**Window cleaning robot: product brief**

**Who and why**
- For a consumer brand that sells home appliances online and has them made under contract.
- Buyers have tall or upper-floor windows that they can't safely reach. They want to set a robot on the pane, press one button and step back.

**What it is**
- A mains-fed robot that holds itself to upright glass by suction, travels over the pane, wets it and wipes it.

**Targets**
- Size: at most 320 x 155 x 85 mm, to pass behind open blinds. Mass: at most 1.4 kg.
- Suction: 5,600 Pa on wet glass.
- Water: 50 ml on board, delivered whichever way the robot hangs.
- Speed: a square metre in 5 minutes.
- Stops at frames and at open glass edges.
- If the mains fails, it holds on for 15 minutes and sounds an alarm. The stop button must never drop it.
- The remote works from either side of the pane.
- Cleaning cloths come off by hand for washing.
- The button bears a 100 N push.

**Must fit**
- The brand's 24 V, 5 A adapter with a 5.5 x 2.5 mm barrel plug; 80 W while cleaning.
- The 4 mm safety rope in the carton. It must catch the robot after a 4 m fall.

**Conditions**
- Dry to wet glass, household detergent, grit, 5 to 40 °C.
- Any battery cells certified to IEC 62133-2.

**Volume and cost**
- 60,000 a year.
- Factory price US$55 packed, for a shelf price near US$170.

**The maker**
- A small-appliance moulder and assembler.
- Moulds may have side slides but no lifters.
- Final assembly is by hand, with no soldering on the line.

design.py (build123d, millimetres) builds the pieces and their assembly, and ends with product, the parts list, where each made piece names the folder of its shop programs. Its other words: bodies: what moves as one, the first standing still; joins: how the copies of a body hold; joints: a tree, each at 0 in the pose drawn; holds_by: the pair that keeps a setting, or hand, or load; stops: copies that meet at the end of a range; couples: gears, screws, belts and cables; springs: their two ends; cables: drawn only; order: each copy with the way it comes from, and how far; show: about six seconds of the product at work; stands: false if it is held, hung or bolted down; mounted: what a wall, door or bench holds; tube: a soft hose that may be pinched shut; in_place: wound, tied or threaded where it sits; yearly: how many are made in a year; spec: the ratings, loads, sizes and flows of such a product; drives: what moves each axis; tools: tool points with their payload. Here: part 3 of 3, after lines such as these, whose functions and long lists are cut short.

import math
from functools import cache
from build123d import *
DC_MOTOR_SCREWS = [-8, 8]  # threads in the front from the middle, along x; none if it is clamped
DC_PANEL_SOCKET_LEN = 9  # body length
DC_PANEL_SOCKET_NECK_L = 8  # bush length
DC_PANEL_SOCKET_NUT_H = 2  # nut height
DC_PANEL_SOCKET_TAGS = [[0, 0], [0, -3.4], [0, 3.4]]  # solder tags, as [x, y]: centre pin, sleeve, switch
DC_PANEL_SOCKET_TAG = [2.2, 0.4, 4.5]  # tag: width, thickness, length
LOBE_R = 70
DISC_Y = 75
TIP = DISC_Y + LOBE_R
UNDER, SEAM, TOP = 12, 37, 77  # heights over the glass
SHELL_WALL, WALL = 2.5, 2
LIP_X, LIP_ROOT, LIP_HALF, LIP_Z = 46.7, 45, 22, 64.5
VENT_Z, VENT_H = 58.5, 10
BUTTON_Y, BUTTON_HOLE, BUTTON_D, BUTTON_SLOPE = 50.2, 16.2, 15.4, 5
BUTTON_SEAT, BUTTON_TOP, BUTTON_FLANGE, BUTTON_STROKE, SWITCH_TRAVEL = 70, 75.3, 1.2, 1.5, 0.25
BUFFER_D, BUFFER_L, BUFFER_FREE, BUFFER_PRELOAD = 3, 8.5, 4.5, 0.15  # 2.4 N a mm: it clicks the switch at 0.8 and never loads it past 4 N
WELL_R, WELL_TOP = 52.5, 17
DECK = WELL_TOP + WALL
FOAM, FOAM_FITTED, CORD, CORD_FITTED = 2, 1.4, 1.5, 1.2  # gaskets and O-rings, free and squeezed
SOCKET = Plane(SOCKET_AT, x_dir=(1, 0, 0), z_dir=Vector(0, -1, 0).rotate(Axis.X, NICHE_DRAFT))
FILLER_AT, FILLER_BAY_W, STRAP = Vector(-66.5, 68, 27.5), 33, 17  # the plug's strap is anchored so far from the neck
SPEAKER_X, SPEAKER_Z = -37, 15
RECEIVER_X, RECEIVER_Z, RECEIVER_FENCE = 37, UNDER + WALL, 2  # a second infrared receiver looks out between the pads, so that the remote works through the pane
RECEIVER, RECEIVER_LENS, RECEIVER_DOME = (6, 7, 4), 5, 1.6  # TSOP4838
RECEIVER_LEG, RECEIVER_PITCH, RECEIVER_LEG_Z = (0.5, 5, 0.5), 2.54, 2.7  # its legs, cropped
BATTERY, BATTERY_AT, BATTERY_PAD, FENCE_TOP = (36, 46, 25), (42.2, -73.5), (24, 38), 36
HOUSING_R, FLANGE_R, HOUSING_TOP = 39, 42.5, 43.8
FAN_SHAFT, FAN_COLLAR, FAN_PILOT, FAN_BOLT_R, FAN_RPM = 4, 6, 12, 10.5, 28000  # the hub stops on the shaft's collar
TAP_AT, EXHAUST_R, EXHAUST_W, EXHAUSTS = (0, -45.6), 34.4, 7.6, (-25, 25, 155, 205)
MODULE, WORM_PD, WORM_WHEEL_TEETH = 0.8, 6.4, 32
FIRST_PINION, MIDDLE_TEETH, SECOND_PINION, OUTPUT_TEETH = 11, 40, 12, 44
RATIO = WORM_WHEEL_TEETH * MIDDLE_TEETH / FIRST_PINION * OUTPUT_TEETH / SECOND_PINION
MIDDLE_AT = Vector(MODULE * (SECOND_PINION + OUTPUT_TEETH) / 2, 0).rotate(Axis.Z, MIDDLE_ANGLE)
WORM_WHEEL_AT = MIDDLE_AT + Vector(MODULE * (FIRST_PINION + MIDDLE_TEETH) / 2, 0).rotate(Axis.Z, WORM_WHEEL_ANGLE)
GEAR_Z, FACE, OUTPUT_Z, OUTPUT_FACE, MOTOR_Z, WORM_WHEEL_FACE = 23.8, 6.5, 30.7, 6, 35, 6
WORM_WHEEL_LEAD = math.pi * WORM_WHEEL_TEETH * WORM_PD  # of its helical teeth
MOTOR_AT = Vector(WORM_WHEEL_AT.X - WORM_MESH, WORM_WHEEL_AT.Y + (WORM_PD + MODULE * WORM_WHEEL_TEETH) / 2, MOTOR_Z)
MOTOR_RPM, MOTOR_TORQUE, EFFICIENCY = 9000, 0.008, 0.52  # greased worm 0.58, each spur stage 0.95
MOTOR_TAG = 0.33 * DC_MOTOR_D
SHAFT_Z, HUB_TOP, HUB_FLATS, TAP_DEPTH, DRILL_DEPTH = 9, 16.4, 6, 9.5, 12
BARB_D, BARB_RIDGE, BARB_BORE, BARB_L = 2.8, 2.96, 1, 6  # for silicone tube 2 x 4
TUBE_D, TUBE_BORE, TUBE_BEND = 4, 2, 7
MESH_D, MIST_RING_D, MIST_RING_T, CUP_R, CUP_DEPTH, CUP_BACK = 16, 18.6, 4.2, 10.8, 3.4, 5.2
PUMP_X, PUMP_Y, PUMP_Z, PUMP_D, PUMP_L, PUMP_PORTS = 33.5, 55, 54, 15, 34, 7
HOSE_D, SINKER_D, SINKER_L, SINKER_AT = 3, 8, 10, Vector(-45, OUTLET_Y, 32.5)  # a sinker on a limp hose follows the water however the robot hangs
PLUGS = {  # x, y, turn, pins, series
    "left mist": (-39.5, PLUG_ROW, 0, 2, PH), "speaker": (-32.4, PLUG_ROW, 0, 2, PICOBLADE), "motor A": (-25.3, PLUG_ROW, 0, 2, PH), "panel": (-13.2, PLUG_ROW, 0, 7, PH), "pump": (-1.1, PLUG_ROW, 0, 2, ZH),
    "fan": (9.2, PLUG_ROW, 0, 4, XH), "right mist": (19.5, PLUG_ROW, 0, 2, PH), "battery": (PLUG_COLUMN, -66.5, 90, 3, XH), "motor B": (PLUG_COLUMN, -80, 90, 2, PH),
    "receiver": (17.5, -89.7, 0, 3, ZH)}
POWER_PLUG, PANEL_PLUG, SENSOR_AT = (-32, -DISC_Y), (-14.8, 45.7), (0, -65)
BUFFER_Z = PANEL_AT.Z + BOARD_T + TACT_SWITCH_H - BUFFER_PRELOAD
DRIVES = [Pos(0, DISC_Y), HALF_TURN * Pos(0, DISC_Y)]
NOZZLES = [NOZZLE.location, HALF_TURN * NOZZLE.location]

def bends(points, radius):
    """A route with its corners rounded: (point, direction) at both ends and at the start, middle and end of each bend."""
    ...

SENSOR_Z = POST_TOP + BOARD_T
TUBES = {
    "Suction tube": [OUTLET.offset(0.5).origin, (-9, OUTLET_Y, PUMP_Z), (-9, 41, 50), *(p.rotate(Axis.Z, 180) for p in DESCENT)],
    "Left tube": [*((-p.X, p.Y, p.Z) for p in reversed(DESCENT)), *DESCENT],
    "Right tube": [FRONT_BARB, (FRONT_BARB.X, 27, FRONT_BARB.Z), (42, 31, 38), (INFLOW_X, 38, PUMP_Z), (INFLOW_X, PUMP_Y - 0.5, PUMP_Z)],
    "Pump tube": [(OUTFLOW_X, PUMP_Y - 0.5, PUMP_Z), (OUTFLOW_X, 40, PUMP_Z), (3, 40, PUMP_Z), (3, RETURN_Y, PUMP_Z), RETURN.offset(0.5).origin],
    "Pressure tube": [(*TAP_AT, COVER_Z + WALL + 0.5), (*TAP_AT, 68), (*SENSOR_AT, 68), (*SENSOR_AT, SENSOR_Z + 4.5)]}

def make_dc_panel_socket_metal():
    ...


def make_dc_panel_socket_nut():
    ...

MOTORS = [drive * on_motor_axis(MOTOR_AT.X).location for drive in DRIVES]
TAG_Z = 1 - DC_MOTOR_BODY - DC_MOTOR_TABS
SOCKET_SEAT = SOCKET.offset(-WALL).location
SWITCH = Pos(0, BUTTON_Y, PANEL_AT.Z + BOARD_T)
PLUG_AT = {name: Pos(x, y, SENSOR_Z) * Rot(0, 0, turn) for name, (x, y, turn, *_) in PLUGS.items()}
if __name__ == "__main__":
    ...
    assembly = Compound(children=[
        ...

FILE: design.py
        SOCKET_SEAT * make_dc_panel_socket_metal(),  # Socket contacts-1
        SOCKET.location * make_dc_panel_socket_nut(),  # Socket nut-1
    ])


def copies(name, *numbers):
    return [f"{name}-{n}" for n in numbers]


def ones(*names):
    return [f"{name}-1" for name in names]


def each(name, count, first=1):
    return copies(name, *range(first, first + count))


def put(what, way=(0, 0, 1), travel=40, **more):
    return {"put": [what] if isinstance(what, str) else what, "from": list(way), "travel": travel, **more}


def group(name, first, *steps):
    return {"group": name, "steps": [{"put": [first] if isinstance(first, str) else first}, *steps]}


def made(folder, material, finish):
    return {"folder": folder, "material": material, "finish": finish}


def bought(name, material, finish, grams, **more):
    return {"bought": name, "material": material, "finish": finish, "grams": grams, **more}


def tapped(d, pitch, start, end, male=False):
    return {"male": male, "d": d, "pitch": pitch, "from": list(start), "to": list(end)}


def bearing(number):
    return copies("Bearing inner ring", number) + copies("Bearing outer ring", number)


def cable(points, d, finish):
    return {"d": d, "finish": finish, "through": [["body", list(at), list(way)] for at, way in bends(points, 3.2 * d)]}


def leads(starts, via, ends, d=1.2, spread=(1.3, 0.4, 0.9), colours=("red", "black", "yellow", "blue", "green", "white", "grey")):
    """Wires that run side by side, each from its own pin to its own terminal; a point with six numbers has its own spread."""
    return [cable([start, *(Vector(p[:3]) + Vector(p[3:] or spread) * (k - (len(starts) - 1) / 2) for p in via), end], d, f"{colours[k]} plastic") for k, (start, end) in enumerate(zip(starts, ends))]


def spots(place, *points):
    return [(place * Pos(p)).position for p in points]


def from_plug(name, via, ends, d=1.2, **more):
    """A loom that rises from its plug and bends over toward the first of its points."""
    x, y, _, pins, (pitch, *_, mated) = PLUGS[name]
    starts = spots(PLUG_AT[name], *[(pitch * (k - (pins - 1) / 2), 0, mated) for k in range(pins)])
    return leads(starts, [(x, y, SENSOR_Z + mated + 4 * d, *(starts[1] - starts[0])), *via], ends, d, **more)


def hooked(side, radius, z, pitch):
    """Past the fan under both hooks of that side, wire above wire."""
    angle = EXHAUSTS[1]
    corners = [Vector(radius / math.cos(math.radians(angle)), 0).rotate(Axis.Z, 2 * k * angle) for k in (-1, 0, 1)]
    return [(side * p.X, p.Y, z, 0, 0, pitch) for p in corners]


def drive_steps(n):
    """One gearmotor, built aside."""
    out, name = DRIVES[n - 1].x_axis.direction, "AB"[n - 1]
    of = lambda *pieces: [f"{piece}-{n}" for piece in pieces]
    worm_wheel_axis = spots(DRIVES[n - 1], WORM_WHEEL_AT)[0]
    middle_gear, pins = [*of("Middle gear"), *each("Gear bush", 2, 2 * n - 1)], each("Gear pin", 2, 2 * n - 1)
    out_of_mesh = list(out.cross(Vector(0, 0, 2.2 * MODULE)))
    return group(
        f"drive {name}", of("Gearbox base"), put(bearing(2 * n - 1)), put(pins[1]),
        group(f"motor {name}", of("Drive motor", "Motor shaft"), put(of("Worm"), out, 20), put(of("Worm bearing inner ring", "Worm bearing outer ring"), out, 10), put(of("Motor capacitor"), -out, 10)),
        put(f"@motor {name}", -out, 50), put(each("Motor screw", 2, 2 * n - 1), out, 40),
        group(f"middle gear {name}", middle_gear[0], put(middle_gear[1], BELOW, 10), put(middle_gear[2], travel=10)), put(f"@middle gear {name}"),
        put(of("Worm wheel"), lead=WORM_WHEEL_LEAD, at=list(worm_wheel_axis), aside={piece: out_of_mesh for piece in middle_gear}), put([pins[0], *each("Lid dowel", 2, 2 * n - 1)]),
        group(f"shaft {name}", of("Output shaft"), put(of("Output gear"), travel=20), put(of("Gear clip"), -out, 30), put(bearing(2 * n), travel=10)),
        put(f"@shaft {name}"),  # a sleeve through the nose backs the lower inner ring while the shaft is pressed in
        put(of("Gearbox lid")), put(each("Lid screw", 3, 3 * n - 2)))


def nozzle_steps(n):
    way = NOZZLES[n - 1].z_axis.direction
    return [group(f"nozzle {n}", f"Nozzle holder-{n}", put([f"Atomiser-{n}", f"Atomiser ring-{n}"], way, 15)),
            {"put": [f"@nozzle {n}"], "path": [list(way * -5), [0, 0, 45]]}, put(each("Nozzle screw", 2, 2 * n - 1), way, 25)]


BELOW = (0, 0, -1)
GREY, BLACK, WHITE = "#70706e plastic", "#2b2b2c plastic", "#e8e6df plastic"
FAN_MOTOR = "brushless outrunner blower motor 2809 with driver, 12 to 24 V 65 W, 2000 rpm/V, governed to 28000 rpm, limited to 3 A, two ball bearings, speed input and output"
DRIVE_MOTOR = "small brushed DC motor 385, 24 V, 9000 rpm"
ATOMISER = "ultrasonic mesh atomiser 16 mm, 110 kHz, 1.5 W, in its silicone ring"
TACT_SWITCH = "tactile switch 6 x 6 x 5, surface mount, 1.6 N"
LOUDSPEAKER = "small loudspeaker 20 x 4, 8 ohm, 0.5 W"
DC_SOCKET = "DC barrel socket, panel 5.5 x 2.5, locking type, rear mount, M8 x 0.75, 24 V 5 A"
DISC_RATING = {"rated": round(MOTOR_TORQUE * RATIO * EFFICIENCY, 2), "peak": 2.5, "speed": round(6 * MOTOR_RPM / RATIO)}  # the bridge limits the peak; the speed is that without load
MOTOR_ENDS = [spots(place, *[(k * MOTOR_TAG, 1.4, TAG_Z) for k in (1, -1)]) for place in MOTORS]
MOTOR_ENDS = [[p + Vector(0, 0, MOTOR_Z + 1.4 - p.Z) for p in ends] for ends in MOTOR_ENDS]
MIST_ENDS = [spots(place, *[(k * 0.7, -MIST_RING_D / 2, -CUP_DEPTH / 2) for k in (-1, 1)]) for place in NOZZLES]
MIST_WAY = [(39, 25, 42), (45, 21, 33), (56, 19, 32), (55.3, 14, 26)]  # over the nozzle's tube
POWER_PINS = spots(Pos(*POWER_PLUG, SENSOR_Z + 4), (-17, -2, 0), (-17, 2, 0))
SOCKET_TAGS = spots(SOCKET_SEAT, *[(x, y, -DC_PANEL_SOCKET_LEN - DC_PANEL_SOCKET_TAG[2]) for x, y in DC_PANEL_SOCKET_TAGS[:2]])  # centre pin and sleeve; the switch's tag stays free
RECEIVER_ENDS = [(RECEIVER_X + k * RECEIVER_PITCH, -RECEIVER[1] / 2 - RECEIVER_LEG[1], RECEIVER_Z + RECEIVER_LEG_Z) for k in (-1, 0, 1)]
FAN_MOTOR_PARTS = ones("Fan motor base", "Fan motor driver", "Fan motor stator", "Fan motor rotor")
SPEAKER_PARTS = ones("Speaker basket", "Speaker cone", "Speaker gasket", "Speaker terminals")
PLUG_COPIES = each("Two-pin plug", 4) + ones("Pump plug", "Speaker plug", "Receiver plug", "Battery plug", "Fan plug", "Panel plug", "Power plug")
TUBE_ENDS = {"Pick-up hose": ones("Sinker", "Tank lid"), "Suction tube": ["Tank lid-1", "Nozzle holder-2"], "Left tube": each("Nozzle holder", 2), "Right tube": ones("Nozzle holder", "Pump"),
             "Pump tube": ones("Pump", "Tank lid"), "Pressure tube": ones("Plenum cover", "Pressure sensor")}
MOVING = {
    **{f"disc {name}": [f"{piece}-{n}" for piece in ("Pad", "Cleaning ring", "Wheel", "Wheel screw", "Output shaft", "Output gear", "Gear clip")] + each("Bearing inner ring", 2, 2 * n - 1) for n, name in ((2, "B"), (1, "A"))},
    **{f"{body} {name}": pieces for n, name in ((1, "A"), (2, "B")) for body, pieces in (
        ("middle gear", [f"Middle gear-{n}", *each("Gear bush", 2, 2 * n - 1)]), ("worm wheel", [f"Worm wheel-{n}"]), ("worm", [f"Worm-{n}", f"Motor shaft-{n}", f"Worm bearing inner ring-{n}"]))},
    "impeller": ones("Impeller", "Impeller hub", "Impeller shroud", "Fan motor rotor"),
    "button": ones("Power button", "Button buffer"),
    "plunger": ones("Switch plunger")}
BODY = [
    *ones("Chassis", "Top shell", "Rope pin", "Window", "Button board", "Switch body", "Button board plug", "Plenum gasket", "Plenum cover", "Fan gasket", "Fan housing", "Tank", "Tank lid", "Vent patch", "Filler plug", "Pump",
          "Pump cradle", "Filler seal", "Pick-up hose", "Sinker", *TUBES, "Button spring", "Main board", "Pressure sensor", "Infrared receiver", "Battery", "DC socket", "Socket contacts", "Socket nut"), *SPEAKER_PARTS, *FAN_MOTOR_PARTS[:3], *PLUG_COPIES,
    *(copy for count, pieces in (
        (2, ("Gearbox base", "Gearbox lid", "Drive motor", "Motor capacitor", "Nose seal", "Wheel seal", "Tank screw", "Pump screw", "Nozzle holder", "Atomiser", "Atomiser ring")),
        (2, ("Worm bearing outer ring", "Battery pad")), (3, ("Lens", "Fan motor screw")),
        (4, ("Button board screw", "Fan screw", "Motor screw", "Gear pin", "Lid dowel", "Bearing outer ring", "Nozzle screw", "Main board screw")), (6, ("Lid screw", "Drive screw")), (8, ("Shell screw",)))
      for piece in pieces for copy in each(piece, count))]

product = {
    "name": "Twin-disc window cleaning robot",
    "yearly": 60000,
    "pieces": {
        "Top shell": made("top_shell", "ABS", GREY),
        "Window": made("window", "PC", "#1c1c1c plastic"),
        "Lens": made("lens", "PC", "#4a3018 plastic"),
        "Power button": made("power_button", "ABS", GREY),
        "Button spring": made("button_spring", "stainless steel 304", "stainless steel"),
        "Chassis": made("chassis", "ABS", BLACK),
        "Plenum gasket": made("plenum_gasket", "foam", "black foam"),
        "Plenum cover": made("plenum_cover", "ABS", WHITE),
        "Fan gasket": made("fan_gasket", "foam", "black foam"),
        "Fan housing": made("fan_housing", "ABS", WHITE),
        "Impeller": made("impeller", "PA6-GF30", BLACK),
        "Impeller hub": made("impeller_hub", "aluminium 6061-T6", "aluminium"),
        "Impeller shroud": made("impeller_shroud", "PA6-GF30", BLACK),
        "Gearbox base": made("gearbox_base", "PA6-GF30", "#55585c plastic"),
        "Gearbox lid": made("gearbox_lid", "PA6-GF30", "#55585c plastic"),
        "Worm": made("worm", "brass C360", "brass"),
        "Worm wheel": made("worm_wheel", "acetal (POM)", "white plastic"),
        "Middle gear": made("middle_gear", "sintered steel", "steel"),
        "Output gear": made("output_gear", "sintered steel", "steel"),
        "Output shaft": made("output_shaft", "stainless steel 303", "stainless steel"),
        "Wheel": made("wheel", "PA6-GF30", BLACK),
        "Wheel seal": made("wheel_seal", "silicone", "light grey rubber"),
        "Cleaning ring": made("cleaning_ring", "ABS", BLACK),
        "Pad": made("pad", "fabric", "#8a8a8e fabric"),
        "Tank": made("tank", "ABS", "#9cc4e0 plastic"),
        "Tank lid": made("tank_lid", "ABS", "#9cc4e0 plastic"),
        "Filler plug": made("filler_plug", "silicone", "dark grey rubber"),
        "Nozzle holder": made("nozzle_holder", "ABS", WHITE),
        "Pump cradle": made("pump_cradle", "TPE", "black rubber"),
        "Battery pad": made("battery_pad", "foam", "black foam"),
        "Main board": made("main_board", "FR4", "green"),
        "Button board": made("button_board", "FR4", "green"),
        "Fan motor base": bought(FAN_MOTOR, "aluminium", "aluminium", 14, threads=[tapped(3, 0.5, p, p + Vector(0, 0, 4)) for p in (Vector(0, FAN_BOLT_R).rotate(Axis.Z, 120 * k) for k in range(3))]),
        "Fan motor driver": bought(FAN_MOTOR, "FR4", "green", 6),
        "Fan motor stator": bought(FAN_MOTOR, "copper on silicon steel", "copper", 40),
        "Fan motor rotor": bought(FAN_MOTOR, "steel", "zinc steel", 42),

        "Drive motor": bought(DRIVE_MOTOR, "steel", "zinc steel", 75.2, threads=[tapped(2.5, 0.45, (x, 0, 0), (x, 0, -3)) for x in DC_MOTOR_SCREWS]),
        "Motor shaft": bought(DRIVE_MOTOR, "steel", "steel", 0.48),
        "Motor capacitor": bought("axial ceramic capacitor 100 nF 50 V", "ceramic on tinned copper leads", "yellow plastic", 0.1),
        "Bearing inner ring": {"bought": "BEARING 688"},  # 688-2RS, whose seals keep the vacuum out of the gearbox
        "Bearing outer ring": {"bought": "BEARING 688"},
        "Worm bearing inner ring": {"bought": "BEARING 683"},
        "Worm bearing outer ring": {"bought": "BEARING 683"},
        **{name: bought("hardened and ground axle pin 3 e8 x 20", "hardened steel", "steel", 1.1) for name in ("Gear pin", "Lid dowel")},
        "Gear bush": bought("sintered bronze bush 3 x 5 x 4", "sintered bronze SINT-A50, oil-soaked", "bronze, brass-coloured", 0.33),
        "Gear clip": {"bought": "DIN6799 8"},
        "Nose seal": {"bought": "ORING 20x1.5"},
        "Rope pin": bought("dowel pin ISO 8734 3 x 14, hardened martensitic stainless steel", "hardened stainless steel", "stainless steel", 0.76),
        "Atomiser": bought(ATOMISER, "piezo ceramic on stainless steel", "stainless steel", 0.9),
        "Atomiser ring": bought(ATOMISER, "silicone", "white rubber", 0.8),
        "Vent patch": bought("adhesive vent membrane 7 x 0.3, passes air and no water", "PTFE on acrylic adhesive", "white plastic", 0.02),
        "Pump": bought("micro diaphragm water pump 5 V 1 W, 80 ml/min, 15 x 34", "PP and steel", "light grey plastic", 17),
        "Filler seal": {"bought": "ORING 10x1.5"},
        "Sinker": bought("hose sinker 8 x 10 with barb", "stainless steel 304", "stainless steel", 4),
        "Pick-up hose": {"bought": "silicone tube 2 x 3, 30 Shore A", "material": "silicone", "finish": "white rubber", "tube": HOSE_D},
        **{name: {"bought": f"silicone tube 2 x 4, {name.lower()}", "material": "silicone", "finish": "white rubber", "tube": TUBE_D} for name in TUBES},
        "Battery": bought("lithium polymer pack 4S 14.8 V 850 mAh, with protection board, balancer and thermistor", "lithium cells in a sleeve", "blue plastic", 88),
        "Speaker basket": bought(LOUDSPEAKER, "zinc steel", "zinc steel", 2.4),
        "Speaker cone": bought(LOUDSPEAKER, "paper or polyester film", "black", 0.08, flexible=True),
        "Speaker gasket": bought(LOUDSPEAKER, "grey board", "grey", 0.04),
        "Speaker terminals": bought(LOUDSPEAKER, "epoxy board with solder pads", "green", 0.01),
        "DC socket": bought(DC_SOCKET, "brass, nickel-plated, round a PA6 insulator", "nickel", 3.2, threads=[tapped(8, 0.75, (0, 0, 0), (0, 0, DC_PANEL_SOCKET_NECK_L), True)]),
        "Socket contacts": bought(DC_SOCKET, "brass, nickel-plated", "nickel", 0.55),
        "Socket nut": bought(DC_SOCKET, "brass, nickel-plated", "nickel", 0.6, threads=[tapped(8, 0.75, (0, 0, 0), (0, 0, DC_PANEL_SOCKET_NUT_H))]),
        "Pressure sensor": bought("gauge pressure sensor XGZP6859D, 0 to -10 kPa, 3.3 V", "PPS", "black plastic", 0.4),
        "Infrared receiver": bought("infrared receiver TSOP4838, 38 kHz, 2.5 to 5.5 V", "epoxy on tinned leads", "black plastic", 0.35),
        "Switch body": bought(TACT_SWITCH, "pa6", "black plastic", 0.25),
        "Switch plunger": bought(TACT_SWITCH, "pom", "grey plastic", 0.034),
        "Button buffer": bought("silicone cord 3 mm, 40 Shore A, cut to 8.5", "silicone", "white rubber", 0.07),
        "Two-pin plug": bought("JST PH connector, 2 pins, 2 A, header and keyed plug", "PA6", "white plastic", 0.2),  # only the headers are soldered; each is drawn as one with its plug
        "Pump plug": bought("JST ZH connector, 2 pins, 1 A, header and keyed plug", "PA6", "white plastic", 0.1),
        "Speaker plug": bought("Molex PicoBlade connector, 2 pins, 1 A, header and keyed plug", "PA6", "white plastic", 0.08),
        "Receiver plug": bought("JST ZH connector, 3 pins, 1 A, header and keyed plug", "PA6", "white plastic", 0.14),
        "Battery plug": bought("JST XH connector, 3 pins, 3 A, header and keyed plug", "PA6", "white plastic", 0.55),
        "Panel plug": bought("JST PH connector, 7 pins, 2 A, header and keyed plug", "PA6", "white plastic", 0.6),
        "Fan plug": bought("JST XH connector, 4 pins, 3 A, header and keyed plug", "PA6", "white plastic", 0.7),
        "Power plug": bought("JST VH connector, 2 pins, 10 A, header and latching plug", "PA6", "white plastic", 1.2),
        "Button board plug": bought("JST GH connector, 7 pins, 1 A, header and latching plug", "PA6", "white plastic", 0.3),
        **{name: {"bought": "TAPPING 2.9x9.5"} for name in ("Shell screw", "Lid screw", "Drive screw", "Tank screw")},
        **{name: {"bought": "TAPPING 2.2x8"} for name in ("Main board screw", "Nozzle screw")},
        "Button board screw": {"bought": "TAPPING 2.2x6.5"},
        "Pump screw": bought("thread-forming screw 2.2 x 6.5, flange head 7", "steel", "zinc steel", 0.45, threads=[tapped(2.2, -0.99, (0, 0, 0), (0, 0, -6.5), True)]),
        "Fan screw": {"bought": "TAPPING 2.9x13"},
        "Fan motor screw": {"bought": "ISO7380 M3x5"},  # these three are bought with a locking patch on the thread
        "Motor screw": {"bought": "ISO7045 M2.5x5"},
        "Wheel screw": {"bought": "ISO7380 M4x10", "finish": "stainless steel"}},
    "bodies": {**MOVING, "body": BODY},
    "joins": [
        ["Window-1", "Top shell-1", "glue"],
        ["Switch body-1", "Button board-1", "solder"], ["Button board plug-1", "Button board-1", "solder"],
        *[[part, "Main board-1", "solder"] for part in PLUG_COPIES + ["Pressure sensor-1"]],
        ["Button buffer-1", "Power button-1", "press"], ["Impeller-1", "Impeller hub-1", "overmould"], ["Impeller hub-1", "Fan motor rotor-1", "press"],
        ["Impeller shroud-1", "Impeller-1", "weld"], ["Tank lid-1", "Tank-1", "weld"],  # ultrasonic; the ridges that melt away are left out
        ["Vent patch-1", "Tank lid-1", "glue"], ["Filler plug-1", "Tank-1", "press"], ["Pump-1", "Pump cradle-1", "press"],
        *[[f"{tube}-1", end, "press"] for tube, ends in TUBE_ENDS.items() for end in ends],
        ["Battery pad-1", "Chassis-1", "glue"], *[["Battery-1", pad, "glue"] for pad in each("Battery pad", 2)], ["Speaker gasket-1", "Chassis-1", "glue"],
        ["Infrared receiver-1", "Chassis-1", "glue"],  # neutral silicone in its pocket, which also seals the opening
        *[join for n in (1, 2) for join in (
            [f"Worm-{n}", f"Motor shaft-{n}", "press"], [f"Wheel seal-{n}", "Chassis-1", "press"], [f"Cleaning ring-{n}", f"Wheel-{n}", "snap"],
            [f"Worm bearing inner ring-{n}", f"Worm-{n}", "press"],
            *[[ring, f"Output shaft-{n}", "press"] for ring in each("Bearing inner ring", 2, 2 * n - 1)],
            *[[bush, f"Middle gear-{n}", "press"] for bush in each("Gear bush", 2, 2 * n - 1)],
            [f"Motor capacitor-{n}", f"Drive motor-{n}", "solder"], [f"Gear clip-{n}", f"Output shaft-{n}", "snap"])]],
    "joints": [
        {"name": "disc B", "type": "hinge", "on": "disc B", "moves": "body", "at": [0, -DISC_Y, WELL_TOP], "axis": [0, 0, -1]},
        {"name": "disc A", "type": "hinge", "on": "body", "moves": "disc A", "at": [0, DISC_Y, WELL_TOP], "axis": [0, 0, 1]},
        {"name": "fan", "type": "hinge", "on": "body", "moves": "impeller", "at": [0, 0, HOUSING_TOP], "axis": [0, 0, 1]},
        *[{"name": f"{body} {name}", "type": "hinge", "on": "body", "moves": f"{body} {name}", "at": list(spots(drive, at)[0]), "axis": list(axis)}
          for name, drive in zip("AB", DRIVES) for body, at, axis in (
              ("middle gear", MIDDLE_AT + Vector(0, 0, OUTPUT_Z), (0, 0, 1)), ("worm wheel", WORM_WHEEL_AT + Vector(0, 0, MOTOR_Z), (0, 0, 1)), ("worm", MOTOR_AT, drive.x_axis.direction))],
        {"name": "button", "type": "slide", "on": "body", "moves": "button", "at": [0, BUTTON_Y, BUTTON_TOP], "axis": [0, 0, -1], "range": [0, BUTTON_STROKE], "holds_by": ["Button spring-1", "Power button-1"]},
        {"name": "switch", "type": "slide", "on": "body", "moves": "plunger", "at": [0, BUTTON_Y, BUFFER_Z], "axis": [0, 0, -1], "range": [0, SWITCH_TRAVEL],
         "holds_by": ["Switch plunger-1", "Switch body-1"]}],
    "stops": [{"joint": "button", "at": 0, "between": ["Power button-1", "Top shell-1"]}, {"joint": "button", "at": BUTTON_STROKE, "between": ["Power button-1", "Button board-1"]}],
    "springs": [{"copy": "Button spring-1", "from": ["body", list(SWITCH.position)], "to": ["button", [0, BUTTON_Y, BUTTON_SEAT - BUTTON_FLANGE]]},
                {"copy": "Button buffer-1", "from": ["button", [0, BUTTON_Y, BUFFER_Z + BUFFER_L]], "to": ["plunger", [0, BUTTON_Y, BUFFER_Z]]}],  # a rubber spring
    "couples": [couple for n, name in ((1, "A"), (2, "B")) for couple in (
        {"follows": f"middle gear {name}", "drive": f"disc {name}", "ratio": -OUTPUT_TEETH / SECOND_PINION, "between": [f"Middle gear-{n}", f"Output gear-{n}"]},
        {"follows": f"worm wheel {name}", "drive": f"middle gear {name}", "ratio": -MIDDLE_TEETH / FIRST_PINION, "between": [f"Worm wheel-{n}", f"Middle gear-{n}"]},
        {"follows": f"worm {name}", "drive": f"worm wheel {name}", "ratio": WORM_WHEEL_TEETH, "between": [f"Worm-{n}", f"Worm wheel-{n}"]})],
    "drives": [
        {"joint": "disc A", "by": ["Drive motor-1", "Motor shaft-1"], **DISC_RATING},
        {"joint": "disc B", "by": ["Drive motor-2", "Motor shaft-2"], **DISC_RATING},
        {"joint": "fan", "by": ["Fan motor stator-1", "Fan motor rotor-1"], "rated": 0.019, "peak": 0.021, "speed": 6 * FAN_RPM}],
    "tools": [{"on": "Pad-1", "at": [0, DISC_Y, 0], "payload_kg": 0.05}],  # all that it carries is the water in its tank; taken at the far pad
    # Rails: VIN, 24 V 5 A from the adapter by socket, power plug and a 6.3 A fuse. Suction is regulated from 4000 Pa on dry glass to 5600 Pa on wet,
    # so that cleaning takes 80 W at most; the fan at its limit, both discs against the frame, spray and charger take 4.6 A together.
    # VBAT, 14.8 V 3 A from the pack by an XH plug and a 4 A fuse. A CN3704 charges it at 0.39 A to 16.8 V and then stops; the pack's thermistor stops it too.
    # VM, the higher of the two through diodes, 4.3 A. +5V, 1.2 A, stepped down from VM. +3V3, 0.1 A, from +5V.
    # Fan: VM 3 A, PWM and speed signal, four wires from the XH plug to its own driver. On the pack it holds 3500 Pa down to 13.2 V: 33 W for 20 minutes.
    # Disc motors: a DRV8870 bridge each, on VM, limited to 0.53 A by its shunt, which also senses the frame; two wires each.
    # Pump (0.2 A, a short run that fills the nozzles before each mist): a MOSFET on +5V, two wires.
    # Atomisers (0.35 A): a logic-level MOSFET and a tapped inductor each, on +5V; two wires each. Speaker: PAM8302 on +5V, two wires.
    # Inertial and pressure sensors: on the main board, I2C. Button, three LEDs and infrared receiver: button board, seven wires.
    # Infrared receiver on the glass side: +3V3, three wires, sleeved at its legs. Both receivers have open collectors and share one input.
    # The button stops both bridges; the fan runs on, or the robot would fall.
    # A slide that the inertial sensor feels also stops both bridges, and sets the fan to full suction.
    "cables": [
        *[cable([pin, pin + Vector(-reach, 0, 0), tag + Vector(0, reach, rise), tag + Vector(0, reach, 0), tag], 1.8, f"{colour} plastic")
          for pin, tag, reach, rise, colour in zip(POWER_PINS, SOCKET_TAGS, (6.5, 9.5), (12, 22), ("red", "black"))],
        *from_plug("battery", [(38, -66.5, 64), (53, -66.5, 55)], [(53, y, DECK + FOAM + BATTERY[2]) for y in (-68.5, -66.5, -64.5)], 1.4, spread=(0, 2, 0), colours=("red", "yellow", "black")),  # plus, thermistor, minus
        *from_plug("fan", [(7.2, -42, 66), (6.5, -29, HOUSING_TOP + 4.8)], [Vector(0, -20, HOUSING_TOP + 4.8).rotate(Axis.Z, a) for a in (8, 15, 22, 29)], 1.5, spread=(2.5, 0, 0)),
        *from_plug("motor A", [(-26, -42, 63), *hooked(-1, 33.2, 50.8, 1.4), (-4.5, 38, 48.5, 1.1, -1.1, 0.8), (-4.5, 90, 48.5), (-14, 99, 52, 1.1, 1.1, 0), (-37, 111, 51.5, 1.3, 0.4, -1.3)], MOTOR_ENDS[0], spread=(1.4, 0.4, 0.5)),
        *from_plug("motor B", [(30, -84, 62, 0.6, 2, 0), (38, -111, 49)], MOTOR_ENDS[1], spread=(2, 0.6, 0)),
        *from_plug("pump", [(18, -44, 65, 1.2, -1.2, 1.2), *hooked(1, 31.5, 50.8, 1.6), (13, 37, 48), (13, 88, 48), (22, 100, 53, -1, 1.4, 0), (PUMP_X, 100, PUMP_Z, 3, 1.4, 0)],
                   [(PUMP_X + x, PUMP_Y + PUMP_L + 2.5, PUMP_Z) for x in (-4, 4)], 1, spread=(-1.4, 0, 0.4)),
        *from_plug("right mist", [(24, -42, 63, 1.4, 0, 0.6), *hooked(1, 33.2, 50.8, 1.6), *MIST_WAY], MIST_ENDS[0], 1, spread=(1, 0, 1.4)),
        *from_plug("left mist", [(-39, -42, 63, 1.3, 0, 0.6), (-39, -28, 53, 0.6, 1.2, 1.2), *((-x, -y, z) for x, y, z in MIST_WAY)], MIST_ENDS[1], 1, spread=(-1, 0, 1.4)),
        *from_plug("speaker", [(-33, -42, 63), (-35, -29, 53), (SPEAKER_X, -28, 23), (SPEAKER_X, -6.2, 23)], [(SPEAKER_X + x, -6.2, SPEAKER_Z + 3.3) for x in (-1, 1)], 1, spread=(1.3, 0, 0)),
        *from_plug("receiver", [(PLUGS["receiver"][0], -98, 60, 1.5, 1.5, 0), (27, -98, 58, -1.5, 1.5, 0), (27, -66, 55, 0, 0, 1.8), (35, -29, 53),
                                (RECEIVER_X, -28, RECEIVER_Z + RECEIVER_LEG_Z, RECEIVER_PITCH, 0, 0)], RECEIVER_ENDS, 0.9, spread=(1.5, 0, 0)),  # supply, ground, output
        *from_plug("panel", [(-14.5, -43, 62, 1.6, 0.3, 0.6), *hooked(-1, 31.4, 48.4, 1.15), (-6, 30, 49), (8, 30, 49), (8, 30, 62), (PANEL_PLUG[0], 30, 62, 1.25, 1.25, 0)],  # a loop of slack, to open the shell
                   [(PANEL_PLUG[0] + 1.25 * k, PANEL_PLUG[1] - 5.5, 62) for k in range(-3, 4)], 0.9, spread=(0, 1.25, 0))],
    "order": [
        {"put": ["Chassis-1"]},
        {"put": ones("DC socket", "Socket contacts"), "path": [list(SOCKET.z_dir * -8.3), [0, 0, 40]]}, put("Socket nut-1", SOCKET.z_dir, 50), put(SPEAKER_PARTS), put("Infrared receiver-1"),
        *nozzle_steps(1), *nozzle_steps(2),
        put(each("Nose seal", 2)), drive_steps(1), put("@drive A"), drive_steps(2), put("@drive B"), put(each("Drive screw", 6)),
        put("Plenum gasket-1"), put("Plenum cover-1"), put("Fan gasket-1"),
        group("fan", "Fan housing-1", put(FAN_MOTOR_PARTS), put(each("Fan motor screw", 3), BELOW),
              group("impeller", "Impeller hub-1", put("Impeller-1"),  # it is moulded round the hub, not pushed on
                    put("Impeller shroud-1", BELOW)), put("@impeller", BELOW)),
        put("@fan"), put(each("Fan screw", 4)),
        group("pick-up", "Tank lid-1", put("Pick-up hose-1", (-1, 0, 0), 10), put("Sinker-1", BELOW, 10), put("Vent patch-1", (1, 0, 0), 10)),
        group("tank", "Tank-1", put("@pick-up", (1, 0, 0)), put("Filler seal-1", (-1, 0, 0), 10)),
        {"put": ["@tank"], "path": [[WALL + 0.3, 0, 0], [0, 0, 50]]}, put(each("Tank screw", 2)), put("Filler plug-1", (-1, 0, 0), 20),
        group("pump", "Pump cradle-1", put("Pump-1", (0, 1, 0), 45)), put("@pump"), put(each("Pump screw", 2)),
        *[{"put": [tube], "in_place": "threaded"} for tube in ones("Suction tube", "Left tube", "Right tube", "Pump tube")],  # laid by hand and pushed on their barbs
        put("Battery pad-1"), put("Battery-1"), put("Battery pad-2"),
        group("main board", "Main board-1", put(PLUG_COPIES + ["Pressure sensor-1"])), put("@main board"), put(each("Main board screw", 4)), put("Pressure tube-1"),
        group("shell", "Top shell-1", put("Window-1"), put(each("Lens", 3), BELOW), put("Power button-1", BELOW), put("Button buffer-1", BELOW), put("Button spring-1", BELOW),
              group("button board", "Button board-1", put(ones("Switch body", "Switch plunger")), put("Button board plug-1")), put("@button board", BELOW), put(each("Button board screw", 4), BELOW)),
        put("Rope pin-1"), put("@shell", travel=50), put(each("Shell screw", 8), BELOW, 60),
        put(each("Wheel seal", 2), BELOW), put(each("Wheel", 2), BELOW), put(each("Wheel screw", 2), BELOW),
        *[step for n in (1, 2) for step in (group(f"mop {n}", f"Cleaning ring-{n}", {"put": [f"Pad-{n}"], "in_place": "opened"}), put(f"@mop {n}", BELOW))]],
    "show": [  # the free disc spins against the swing, so that its drag pushes the body on
        {"move": {"button": BUTTON_STROKE, "switch": SWITCH_TRAVEL}, "seconds": 0.3}, {"move": {"button": 0, "switch": 0}, "light": True, "seconds": 0.3},
        {"move": {"fan": 1440}, "seconds": 0.6},
        {"move": {"fan": 4320, "disc B": 30, "disc A": 150}, "seconds": 1.3, "steady": True},
        {"move": {"fan": 10080, "disc B": -30, "disc A": -150}, "seconds": 2.6, "steady": True},
        {"move": {"fan": 12960, "disc B": 0, "disc A": 0}, "seconds": 1.3, "steady": True}],
    "stands": False, "mounted": ["Pad-2"],  # it hangs on an upright pane by 30 to 42 N of suction on each pad, and lies flat when put down
    "spec": {"size": [2 * TIP, 2 * LOBE_R, TOP], "grams": 1200, "volts": 24, "watts": 80,
             "loads": [*({"joint": joint, "newton_metres": DISC_RATING["peak"]} for joint in ("disc A", "disc B")), {"joint": "button", "newtons": 100}],
             "flows": [{"of": "air", "bar": 0.056, "in": [20, -DISC_Y + 12, SHAFT_Z], "out": [LIP_ROOT, 0, VENT_Z]},  # below the room's pressure, not above
                       {"of": "water", "bar": 0.15, "in": [-35, DISC_Y, FILLER_AT.Z], "out": list(spots(NOZZLES[0], (0, 0, -CUP_BACK))[0]), "bore": BARB_BORE}]},  # likewise drawn, not pushed
}
